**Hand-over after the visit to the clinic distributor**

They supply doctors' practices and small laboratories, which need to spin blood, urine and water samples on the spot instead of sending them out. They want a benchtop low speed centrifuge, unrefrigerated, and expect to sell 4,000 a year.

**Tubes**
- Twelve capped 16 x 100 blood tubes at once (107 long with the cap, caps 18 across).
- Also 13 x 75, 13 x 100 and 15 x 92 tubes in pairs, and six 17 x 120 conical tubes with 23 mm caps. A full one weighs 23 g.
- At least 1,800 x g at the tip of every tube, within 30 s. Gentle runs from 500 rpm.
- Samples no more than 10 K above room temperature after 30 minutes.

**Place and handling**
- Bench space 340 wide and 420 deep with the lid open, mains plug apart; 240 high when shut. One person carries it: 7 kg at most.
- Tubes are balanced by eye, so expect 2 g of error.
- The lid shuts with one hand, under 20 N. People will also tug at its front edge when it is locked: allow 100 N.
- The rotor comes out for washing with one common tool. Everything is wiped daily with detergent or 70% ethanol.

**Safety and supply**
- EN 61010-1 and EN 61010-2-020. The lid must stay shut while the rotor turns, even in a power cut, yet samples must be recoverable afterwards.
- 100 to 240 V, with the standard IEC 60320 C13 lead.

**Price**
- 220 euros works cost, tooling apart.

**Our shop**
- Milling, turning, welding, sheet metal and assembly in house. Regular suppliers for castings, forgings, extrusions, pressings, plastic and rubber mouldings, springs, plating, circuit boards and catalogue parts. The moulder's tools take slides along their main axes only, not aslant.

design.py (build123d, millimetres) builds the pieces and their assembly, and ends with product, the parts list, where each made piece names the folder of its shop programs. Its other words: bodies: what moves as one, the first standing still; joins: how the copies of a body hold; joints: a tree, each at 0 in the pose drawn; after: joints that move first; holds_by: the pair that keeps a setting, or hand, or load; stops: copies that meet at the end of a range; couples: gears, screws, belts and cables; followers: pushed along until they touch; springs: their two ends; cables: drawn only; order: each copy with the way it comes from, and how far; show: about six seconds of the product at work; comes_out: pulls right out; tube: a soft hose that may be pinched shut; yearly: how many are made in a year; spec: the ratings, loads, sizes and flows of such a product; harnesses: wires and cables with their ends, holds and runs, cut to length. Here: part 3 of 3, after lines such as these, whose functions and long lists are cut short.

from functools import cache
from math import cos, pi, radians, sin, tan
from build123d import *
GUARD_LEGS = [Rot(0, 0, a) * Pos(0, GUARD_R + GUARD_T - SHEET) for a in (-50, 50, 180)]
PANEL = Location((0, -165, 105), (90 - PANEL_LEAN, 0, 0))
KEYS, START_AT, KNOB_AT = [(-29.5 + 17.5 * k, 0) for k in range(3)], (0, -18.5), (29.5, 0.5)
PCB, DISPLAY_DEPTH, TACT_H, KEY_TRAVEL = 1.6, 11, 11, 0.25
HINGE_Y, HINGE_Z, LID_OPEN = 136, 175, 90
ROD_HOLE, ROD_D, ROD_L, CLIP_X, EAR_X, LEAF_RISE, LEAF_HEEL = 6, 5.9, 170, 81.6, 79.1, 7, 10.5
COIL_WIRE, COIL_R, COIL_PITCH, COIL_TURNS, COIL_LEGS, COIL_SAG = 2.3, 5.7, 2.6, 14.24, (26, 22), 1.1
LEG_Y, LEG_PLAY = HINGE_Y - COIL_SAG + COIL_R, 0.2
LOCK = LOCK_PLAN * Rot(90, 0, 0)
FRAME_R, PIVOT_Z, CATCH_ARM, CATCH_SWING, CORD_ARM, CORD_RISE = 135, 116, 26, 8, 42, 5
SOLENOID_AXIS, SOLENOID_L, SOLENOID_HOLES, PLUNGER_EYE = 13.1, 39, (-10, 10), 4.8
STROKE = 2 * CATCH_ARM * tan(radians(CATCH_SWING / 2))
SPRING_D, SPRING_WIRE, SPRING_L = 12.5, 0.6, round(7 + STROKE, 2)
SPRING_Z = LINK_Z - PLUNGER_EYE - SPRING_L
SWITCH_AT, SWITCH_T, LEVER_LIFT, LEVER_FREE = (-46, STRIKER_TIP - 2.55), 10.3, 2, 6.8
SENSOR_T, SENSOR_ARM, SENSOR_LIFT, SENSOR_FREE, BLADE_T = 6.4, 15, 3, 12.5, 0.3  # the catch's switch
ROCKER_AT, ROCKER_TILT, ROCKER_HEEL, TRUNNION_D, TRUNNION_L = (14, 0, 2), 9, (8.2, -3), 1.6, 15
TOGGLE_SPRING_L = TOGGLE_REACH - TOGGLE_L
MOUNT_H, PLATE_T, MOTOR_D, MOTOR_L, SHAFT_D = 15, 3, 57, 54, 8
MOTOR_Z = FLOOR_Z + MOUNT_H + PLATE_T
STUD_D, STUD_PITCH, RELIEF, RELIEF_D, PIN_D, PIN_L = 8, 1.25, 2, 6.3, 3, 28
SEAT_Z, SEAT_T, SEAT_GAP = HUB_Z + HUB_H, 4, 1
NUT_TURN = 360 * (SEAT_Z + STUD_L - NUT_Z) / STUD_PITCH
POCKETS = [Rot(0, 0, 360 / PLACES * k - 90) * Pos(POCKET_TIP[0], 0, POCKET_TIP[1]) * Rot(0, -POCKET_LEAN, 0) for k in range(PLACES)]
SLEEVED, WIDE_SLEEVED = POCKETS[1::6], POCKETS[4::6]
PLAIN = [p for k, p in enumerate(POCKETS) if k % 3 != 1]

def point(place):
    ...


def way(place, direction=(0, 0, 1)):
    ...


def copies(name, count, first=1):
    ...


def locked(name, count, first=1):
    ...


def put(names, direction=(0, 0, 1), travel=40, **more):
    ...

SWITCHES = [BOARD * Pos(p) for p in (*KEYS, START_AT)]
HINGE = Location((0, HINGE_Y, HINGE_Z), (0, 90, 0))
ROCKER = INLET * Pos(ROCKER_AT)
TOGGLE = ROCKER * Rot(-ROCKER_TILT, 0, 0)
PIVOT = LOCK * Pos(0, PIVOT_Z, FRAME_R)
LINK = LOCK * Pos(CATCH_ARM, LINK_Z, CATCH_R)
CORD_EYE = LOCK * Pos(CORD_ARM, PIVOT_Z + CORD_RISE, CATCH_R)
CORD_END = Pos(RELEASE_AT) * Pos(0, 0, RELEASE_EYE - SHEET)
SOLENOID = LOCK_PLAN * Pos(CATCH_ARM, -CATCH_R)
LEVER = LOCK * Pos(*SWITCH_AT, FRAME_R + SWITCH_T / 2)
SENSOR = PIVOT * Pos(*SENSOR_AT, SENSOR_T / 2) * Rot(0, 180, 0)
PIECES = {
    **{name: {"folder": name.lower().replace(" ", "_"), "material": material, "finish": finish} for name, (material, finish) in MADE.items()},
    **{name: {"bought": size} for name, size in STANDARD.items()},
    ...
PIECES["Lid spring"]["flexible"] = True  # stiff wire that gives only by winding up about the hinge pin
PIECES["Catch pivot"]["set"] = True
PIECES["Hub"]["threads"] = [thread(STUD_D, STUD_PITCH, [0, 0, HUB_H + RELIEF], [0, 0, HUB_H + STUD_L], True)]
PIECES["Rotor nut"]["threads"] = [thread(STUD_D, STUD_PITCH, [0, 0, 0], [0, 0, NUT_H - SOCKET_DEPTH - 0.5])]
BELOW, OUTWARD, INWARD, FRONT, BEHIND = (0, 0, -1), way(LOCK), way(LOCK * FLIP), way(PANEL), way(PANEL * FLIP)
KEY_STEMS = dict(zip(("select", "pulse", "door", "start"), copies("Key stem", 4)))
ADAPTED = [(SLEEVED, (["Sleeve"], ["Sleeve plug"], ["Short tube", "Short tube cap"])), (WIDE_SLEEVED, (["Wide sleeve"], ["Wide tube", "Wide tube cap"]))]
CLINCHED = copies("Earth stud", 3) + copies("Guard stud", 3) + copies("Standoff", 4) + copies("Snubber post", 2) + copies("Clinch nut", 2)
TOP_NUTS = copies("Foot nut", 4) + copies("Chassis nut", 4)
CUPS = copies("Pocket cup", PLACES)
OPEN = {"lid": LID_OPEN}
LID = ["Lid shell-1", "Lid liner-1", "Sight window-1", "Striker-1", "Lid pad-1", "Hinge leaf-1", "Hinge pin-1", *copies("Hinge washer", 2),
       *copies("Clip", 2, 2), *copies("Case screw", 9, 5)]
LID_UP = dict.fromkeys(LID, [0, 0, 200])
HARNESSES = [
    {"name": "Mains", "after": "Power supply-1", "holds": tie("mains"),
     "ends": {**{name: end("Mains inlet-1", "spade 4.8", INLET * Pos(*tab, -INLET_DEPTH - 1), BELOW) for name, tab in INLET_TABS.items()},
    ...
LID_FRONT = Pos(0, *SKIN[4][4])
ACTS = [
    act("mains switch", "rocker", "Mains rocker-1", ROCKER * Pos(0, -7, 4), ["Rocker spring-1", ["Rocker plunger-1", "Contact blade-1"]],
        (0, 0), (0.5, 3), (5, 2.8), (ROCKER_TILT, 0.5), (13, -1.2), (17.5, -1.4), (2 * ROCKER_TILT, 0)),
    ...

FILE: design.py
product = {
    "name": "Benchtop low speed centrifuge, 12 x 10 mL",
    "yearly": 4000,
    "pieces": PIECES,
    "spec": {"size": [304, 354, 215], "grams": 6000, "volts": 230, "watts": 70, "rpm": 4500, "rcf": 2490, "range_c": [5, 40], "acts": ACTS,
             "mates": [["Sleeve-1", "13x100 hole"]], "wetted": ["Tube-1", "Short tube-1"], "meets": ["water", "ethanol"],
             "work": [{"drive": "plunger", "by": "motor", "out": "catch", "travel": CATCH_SWING, "newtons": 75, "rated": 7}],
             # The motor's torque, a hand that shuts the lid, and a tug on the locked lid, which is brief and no standing load
             "loads": [{"joint": "spin", "newton_metres": 0.13}, {"on": "Lid shell-1", "newtons": 40, "way": BELOW, "at": point(LID_FRONT)},
                       {"on": "Lid shell-1", "newtons": 100, "way": [0, 0, 1], "at": point(LID_FRONT)}]},
    "bodies": {
        "frame": ["Base tray-1"],
        "lid": LID,  # the hinge pin, its washers and clips turn freely in both leaf and arms
        "catch": ["Catch-1", "Catch weight-1"], "plunger": ["Solenoid plunger-1", "Link pin-1"], "lever": ["Lid switch lever-1"], "blade": ["Catch switch lever-1"],
        "spindle": ["Motor shaft-1", "Hub-1", "Cross pin-1"], "nut": ["Rotor nut-1"], "tube": ["Tube-1", "Tube cap-1"],
        "rotor": ["Rotor-1", *CUPS, "Rotor washer-1", *copies("Tube", 7, 2), *copies("Tube cap", 7, 2),
                  *(c for _, stack in ADAPTED for names in stack for name in names for c in copies(name, 2))],
        "knob": ["Knob-1", "Encoder shaft-1"], "rocker": ["Mains rocker-1", "Rocker spring-1"], "toggle": ["Rocker plunger-1"],
        **{name: [stem] for name, stem in KEY_STEMS.items()}},
    "joins": [
        ["Mains inlet-1", "Chassis-1", "snap"], ["Control panel-1", "Housing-1", "snap"],
        ["Sight window-1", "Lid shell-1", "snap"], ["Lid pad-1", "Lid liner-1", "glue"], ["Overlay-1", "Control panel-1", "glue"],
        ["Display lens-1", "Overlay-1", "glue"], ["Motor boot-1", "Housing-1", "snap"], ["Knob-1", "Encoder shaft-1", "press"],
        ["Cross pin-1", "Hub-1", "press"], ["Cross pin-1", "Motor shaft-1", "press"], ["Link pin-1", "Solenoid plunger-1", "press"],
        ["Catch weight-1", "Catch-1", "press"], ["Catch pivot-1", "Lock frame-1", "stake"],
        *([c, "Rotor-1", "press"] for c in CUPS), *([c, "Guard ring-1", "weld"] for c in copies("Guard leg", 3)),
        # Self-clinching studs, standoffs and nuts: the sheet flows into their undercuts as they are pressed in
        *([c, "Chassis-1", "press"] for c in CLINCHED + TOP_NUTS), ["Earth stud-4", "Motor plate-1", "press"],
        *([c, "Lock frame-1", "press"] for c in ("Earth stud-5", *copies("Lock standoff", 2))),
        *([c, f"Hinge arm-{k // 2 + 1}", "press"] for k, c in enumerate(copies("Arm stud", 4))),
        *([c, "Display board-1", "solder"] for c in ("Display-1", "Encoder-1", *copies("Key switch", 4))),
        *([f"{name}-{k}", CUPS[POCKETS.index(p)], "rests"] for name, places, first in (("Tube", PLAIN[1:], 2), ("Sleeve", SLEEVED, 1), ("Wide sleeve", WIDE_SLEEVED, 1))
          for k, p in enumerate(places, first)),
        *([f"{a}-{k}", f"{b}-{k}", "rests"] for a, b in (("Sleeve plug", "Sleeve"), ("Short tube", "Sleeve plug"), ("Wide tube", "Wide sleeve")) for k in (1, 2))],
    "joints": [
        {"name": "catch", "type": "hinge", "on": "frame", "moves": "catch", "at": point(PIVOT * Pos(0, 0, SOLENOID_AXIS)), "axis": INWARD, "range": [0, CATCH_SWING]},
        {"name": "plunger", "type": "slide", "on": "frame", "moves": "plunger", "at": point(LINK), "axis": BELOW, "range": [0, STROKE]},
        # The catch holds the shut lid until the door key has the solenoid draw it; open, its spring keeps it against the stops
        {"name": "lid", "type": "hinge", "on": "frame", "moves": "lid", "at": point(HINGE), "axis": [-1, 0, 0], "range": [0, LID_OPEN],
         "after": {"door": KEY_TRAVEL}, "holds_by": ["Striker-1", "Catch-1"]},
        {"name": "lever", "type": "hinge", "on": "frame", "moves": "lever", "at": point(LEVER), "axis": OUTWARD, "range": [-LEVER_LIFT, LEVER_FREE - LEVER_LIFT]},
        {"name": "blade", "type": "hinge", "on": "frame", "moves": "blade", "at": point(SENSOR), "axis": INWARD, "range": [-1, SENSOR_FREE - SENSOR_LIFT]},
        {"name": "spin", "type": "hinge", "on": "frame", "moves": "spindle", "at": [0, 0, MOTOR_Z + MOTOR_L], "axis": [0, 0, 1]},
        {"name": "nut", "type": "screw", "on": "spindle", "moves": "nut", "at": [0, 0, SEAT_Z], "axis": [0, 0, 1], "pitch": STUD_PITCH, "range": [0, NUT_TURN],
         "comes_out": True, "after": OPEN},
        # A hand holds rotor and tube only while it lifts them; in a run the nut holds the one, and its pocket the other
        {"name": "rotor", "type": "slide", "on": "spindle", "moves": "rotor", "at": [0, 0, SEAT_Z], "axis": [0, 0, 1], "range": [0, 45],
         "comes_out": True, "holds_by": "hand", "after": {**OPEN, "nut": NUT_TURN}},
        {"name": "tube", "type": "slide", "on": "rotor", "moves": "tube", "at": point(PLAIN[0]), "axis": way(PLAIN[0]), "range": [0, 85],
         "comes_out": True, "holds_by": "hand", "after": OPEN},
        {"name": "knob", "type": "hinge", "on": "frame", "moves": "knob", "at": point(PANEL * Pos(KNOB_AT)), "axis": BEHIND},
        {"name": "rocker", "type": "hinge", "on": "frame", "moves": "rocker", "at": point(ROCKER), "axis": [1, 0, 0], "range": [0, 2 * ROCKER_TILT],
         "holds_by": ["Rocker plunger-1", "Contact blade-1"]},
        {"name": "toggle", "type": "slide", "on": "rocker", "moves": "toggle", "at": point(TOGGLE), "axis": way(TOGGLE), "range": [-0.5, 1]},
        *({"name": name, "type": "slide", "on": "frame", "moves": name, "at": point(p), "axis": BEHIND, "range": [0, KEY_TRAVEL]} for name, p in zip(KEY_STEMS, SWITCHES))],
    # The pad is a soft stop, with the buffer 1 mm behind it; a push on the open lid tips the machine before its stops yield
    "stops": [{"joint": "lid", "at": LID_OPEN, "between": ["Hinge leaf-1", "Hinge arm-1"]}, {"joint": "lid", "at": 0, "between": ["Lid pad-1", "Housing-1"]},
              {"joint": "catch", "at": 0, "between": ["Catch-1", "Lock frame-1"]}, {"joint": "plunger", "at": STROKE, "between": ["Solenoid plunger-1", "Solenoid-1"]},
              *({"joint": "rocker", "at": at, "between": ["Mains rocker-1", "Mains inlet-1"]} for at in (0, 2 * ROCKER_TILT))],
    # The link pin lies in a hole of the catch that is 0.4 larger, so each moves the other; the hole's short arc is taken as straight
    "couples": [{"follows": "plunger", "drive": "catch", "ratio": STROKE / CATCH_SWING, "between": ["Link pin-1", "Catch-1"]}],
    "followers": [{"joint": "catch", "between": ["Catch-1", "Striker-1"], "toward": -1},
                  {"joint": "toggle", "between": ["Rocker plunger-1", "Contact blade-1"], "toward": -1},
                  {"joint": "lever", "between": ["Lid switch lever-1", "Striker-1"], "toward": 1},
                  {"joint": "blade", "between": ["Catch switch lever-1", "Catch weight-1"], "toward": 1}],
    "springs": [{"copy": "Catch spring-1", "from": ["frame", point(SOLENOID * Pos(0, 0, SPRING_Z))], "to": ["plunger", point(SOLENOID * Pos(0, 0, SPRING_Z + SPRING_L))]},
                {"copy": "Rocker spring-1", "from": ["rocker", point(TOGGLE)], "to": ["toggle", point(TOGGLE * Pos(0, 0, -TOGGLE_SPRING_L))]},
                {"copy": "Lid spring-1", "from": ["frame", [0, LEG_Y, HINGE_Z - COIL_SAG - COIL_LEGS[0]]],
                 "to": ["lid", [COIL_PITCH * COIL_TURNS, HINGE_Y - COIL_LEGS[1], HINGE_Z + LEAF_RISE - COIL_WIRE / 2]]}],
    # When there is no power, the release plate is unscrewed and pulled down, and draws the catch by this cord. Its 8 mm of slack are not drawn
    "cables": [{"d": 1.2, "finish": "red nylon cord", "through": [
        ["catch", point(CORD_EYE * Pos(0, 0, 2)), INWARD], ["catch", point(CORD_EYE * Pos(0, 0, -1.5)), INWARD],
        ["catch", point(CORD_EYE * Pos(0, -3, -3.5)), BELOW], ["frame", point(CORD_END * Pos(0, 3.5, 3)), BELOW],
        ["frame", point(CORD_END * Pos(0, 1.5, 0)), (0, -1, 0)], ["frame", point(CORD_END * Pos(0, -2, 0)), (0, -1, 0)]]}],
    "harnesses": HARNESSES,
    "order": [
        {"put": ["Chassis-1"]}, put(CLINCHED, BELOW), put(TOP_NUTS),
        put(["Mains inlet-1", "Mains rocker-1", "Rocker spring-1", "Rocker plunger-1", "Contact blade-1"], (0, 1, 0)),
        put("Power supply-1"), put(locked("Unit screw", 4), BELOW), put("Earth nut-1"),
        put("Brake resistor-1"), put("Driver board-1"), put(locked("Pan screw", 6)), put("Earth tab-1"), put("Earth nut-3"),
        *(put([f"Mount {part}-{k}" for part in ("lower stud", "rubber", "upper stud")]) for k in (1, 2, 3)), put(copies("Mount nut", 3), BELOW),
        {"group": "drive", "steps": [
            {"put": ["Motor plate-1"]}, put("Earth stud-4", BELOW), put(["Motor-1", "Motor shaft-1"]), put(locked("Motor screw", 4), BELOW),
            put("Hub-1"), put("Cross pin-1", (1, 0, 0))]},
        put("@drive"), put([*copies("Mount nut", 3, 4), "Earth nut-2", "Earth nut-4"]), put(copies("Wide washer", 2, 5)), put(locked("Snubber screw", 2)),
        {"group": "guard", "steps": [{"put": ["Guard ring-1"]}, *(put(f"Guard leg-{k}", way(p, (0, 1, 0))) for k, p in enumerate(GUARD_LEGS, 1))]},
        put("@guard", travel=100), put(copies("Guard nut", 3)),
        put("Base tray-1", BELOW, 60), put(copies("Wide washer", 4), BELOW), put(locked("Chassis screw", 4), BELOW),
        *(put([f"Foot stud-{k}", f"Foot-{k}"], BELOW) for k in range(1, 5)),
        {"group": "lock", "steps": [
            {"put": ["Lock frame-1"]}, put(copies("Lock standoff", 2), BELOW), put("Earth stud-5", INWARD),
            put("Catch pivot-1", OUTWARD), put(["Catch switch-1", "Catch switch lever-1"], OUTWARD), put(copies("Small screw", 2), INWARD), put(copies("Small nut", 2), OUTWARD),
            put(["Lid switch-1", "Lid switch lever-1"], OUTWARD), put(copies("Switch screw", 2), INWARD), put(copies("Switch nut", 2), OUTWARD),
            {"group": "catch", "steps": [{"put": ["Catch-1"]}, put("Catch weight-1", OUTWARD)]},
            {"group": "puller", "steps": [{"put": ["Solenoid-1"]}, put("Catch spring-1"), put("Solenoid plunger-1", travel=70), put("@catch"), put("Link pin-1", OUTWARD)]},
            put("@puller", OUTWARD), put(locked("Unit screw", 2, 5), INWARD), put("Clip-1", way(LOCK, (-1, 0, 0)), 12), put("Earth nut-5", OUTWARD)]},
        {"group": "controls", "steps": [
            {"put": ["Display board-1"]}, put("Display-1", FRONT), put(["Encoder-1", "Encoder shaft-1"], FRONT),
            *(put([f"Key switch-{k}", f"Key stem-{k}"], FRONT) for k in range(1, 5)), put("Control panel-1", FRONT),
            put(copies("Panel screw", 4), BEHIND), put("Display lens-1", FRONT), put("Overlay-1", FRONT), put("Knob-1", FRONT)]},
        *({"group": f"arm {k}", "steps": [{"put": [f"Hinge arm-{k}"]}, put(copies("Arm stud", 2, 2 * k - 1))]} for k in (1, 2)),
        {"group": "shell", "steps": [{"put": ["Lid shell-1"]}, put("Striker-1", BELOW), put("Case screw-13", BELOW), put("Sight window-1")]},
        {"group": "lid", "steps": [
            {"put": ["Lid liner-1"]}, put("@arm 1", BELOW), put("@arm 2", BELOW), put("Lid spring-1"), put(copies("Hinge washer", 2)), put("Hinge leaf-1"),
            put(copies("Case screw", 4, 9)), put("Hinge pin-1", (1, 0, 0), 200), put(copies("Clip", 2, 2)),
            put("@shell", travel=90), put(copies("Case screw", 4, 5), BELOW, 60), put("Lid pad-1", BELOW)]},
        {"group": "top", "steps": [
            {"put": ["Housing-1"]}, put("@lock", BELOW, 140), put("Lock plate-1"), put(locked("Plate screw", 2)), put("@controls", FRONT),
            put("@lid", travel=70), put(copies("Arm washer", 4), BELOW, 140), put(copies("Arm nut", 4), BELOW, 140)]},
        put("@top", travel=140), put(copies("Case screw", 4), BELOW, 60), put("Release plate-1", BELOW), put("Case screw-14", BELOW),
        {"group": "rotor", "steps": [{"put": ["Rotor-1"]}, *(put(cup, way(p), 90) for cup, p in zip(CUPS, POCKETS))]},
        *(put(name, travel=100, aside=LID_UP) for name in ("Motor boot-1", "@rotor", "Rotor washer-1", "Rotor nut-1")),
        *(put([f"{name}-{k}" for name in names], way(p), 90, aside=LID_UP)
          for places, stack in ADAPTED for k, p in enumerate(places, 1) for names in stack),
        *(put([f"Tube-{k}", f"Tube cap-{k}"], way(p), 90, aside=LID_UP) for k, p in enumerate(PLAIN, 1))],
    # The solenoid draws the catch to open the lid; as it shuts, the striker pushes the catch aside in the last two degrees
    "show": [{"light": True, "seconds": 0.3}, {"move": {"door": KEY_TRAVEL}, "seconds": 0.2}, {"move": {"door": 0, "catch": CATCH_SWING}, "seconds": 0.2},
             {"move": {"lid": 30}, "seconds": 0.4}, {"move": {"lid": LID_OPEN, "catch": 0}, "seconds": 0.8},
             {"move": {"tube": 70}, "seconds": 0.5}, {"move": {"tube": 0}, "seconds": 0.5}, {"move": {"spin": 180}, "seconds": 1},
             {"move": {"lid": 2}, "seconds": 0.8}, {"move": {"lid": 0}, "seconds": 0.4},
             {"move": {"knob": 180}, "seconds": 0.5}, {"move": {"start": KEY_TRAVEL}, "seconds": 0.2},
             {"move": {"start": 0, "spin": 1440}, "seconds": 1, "steady": True}],
}
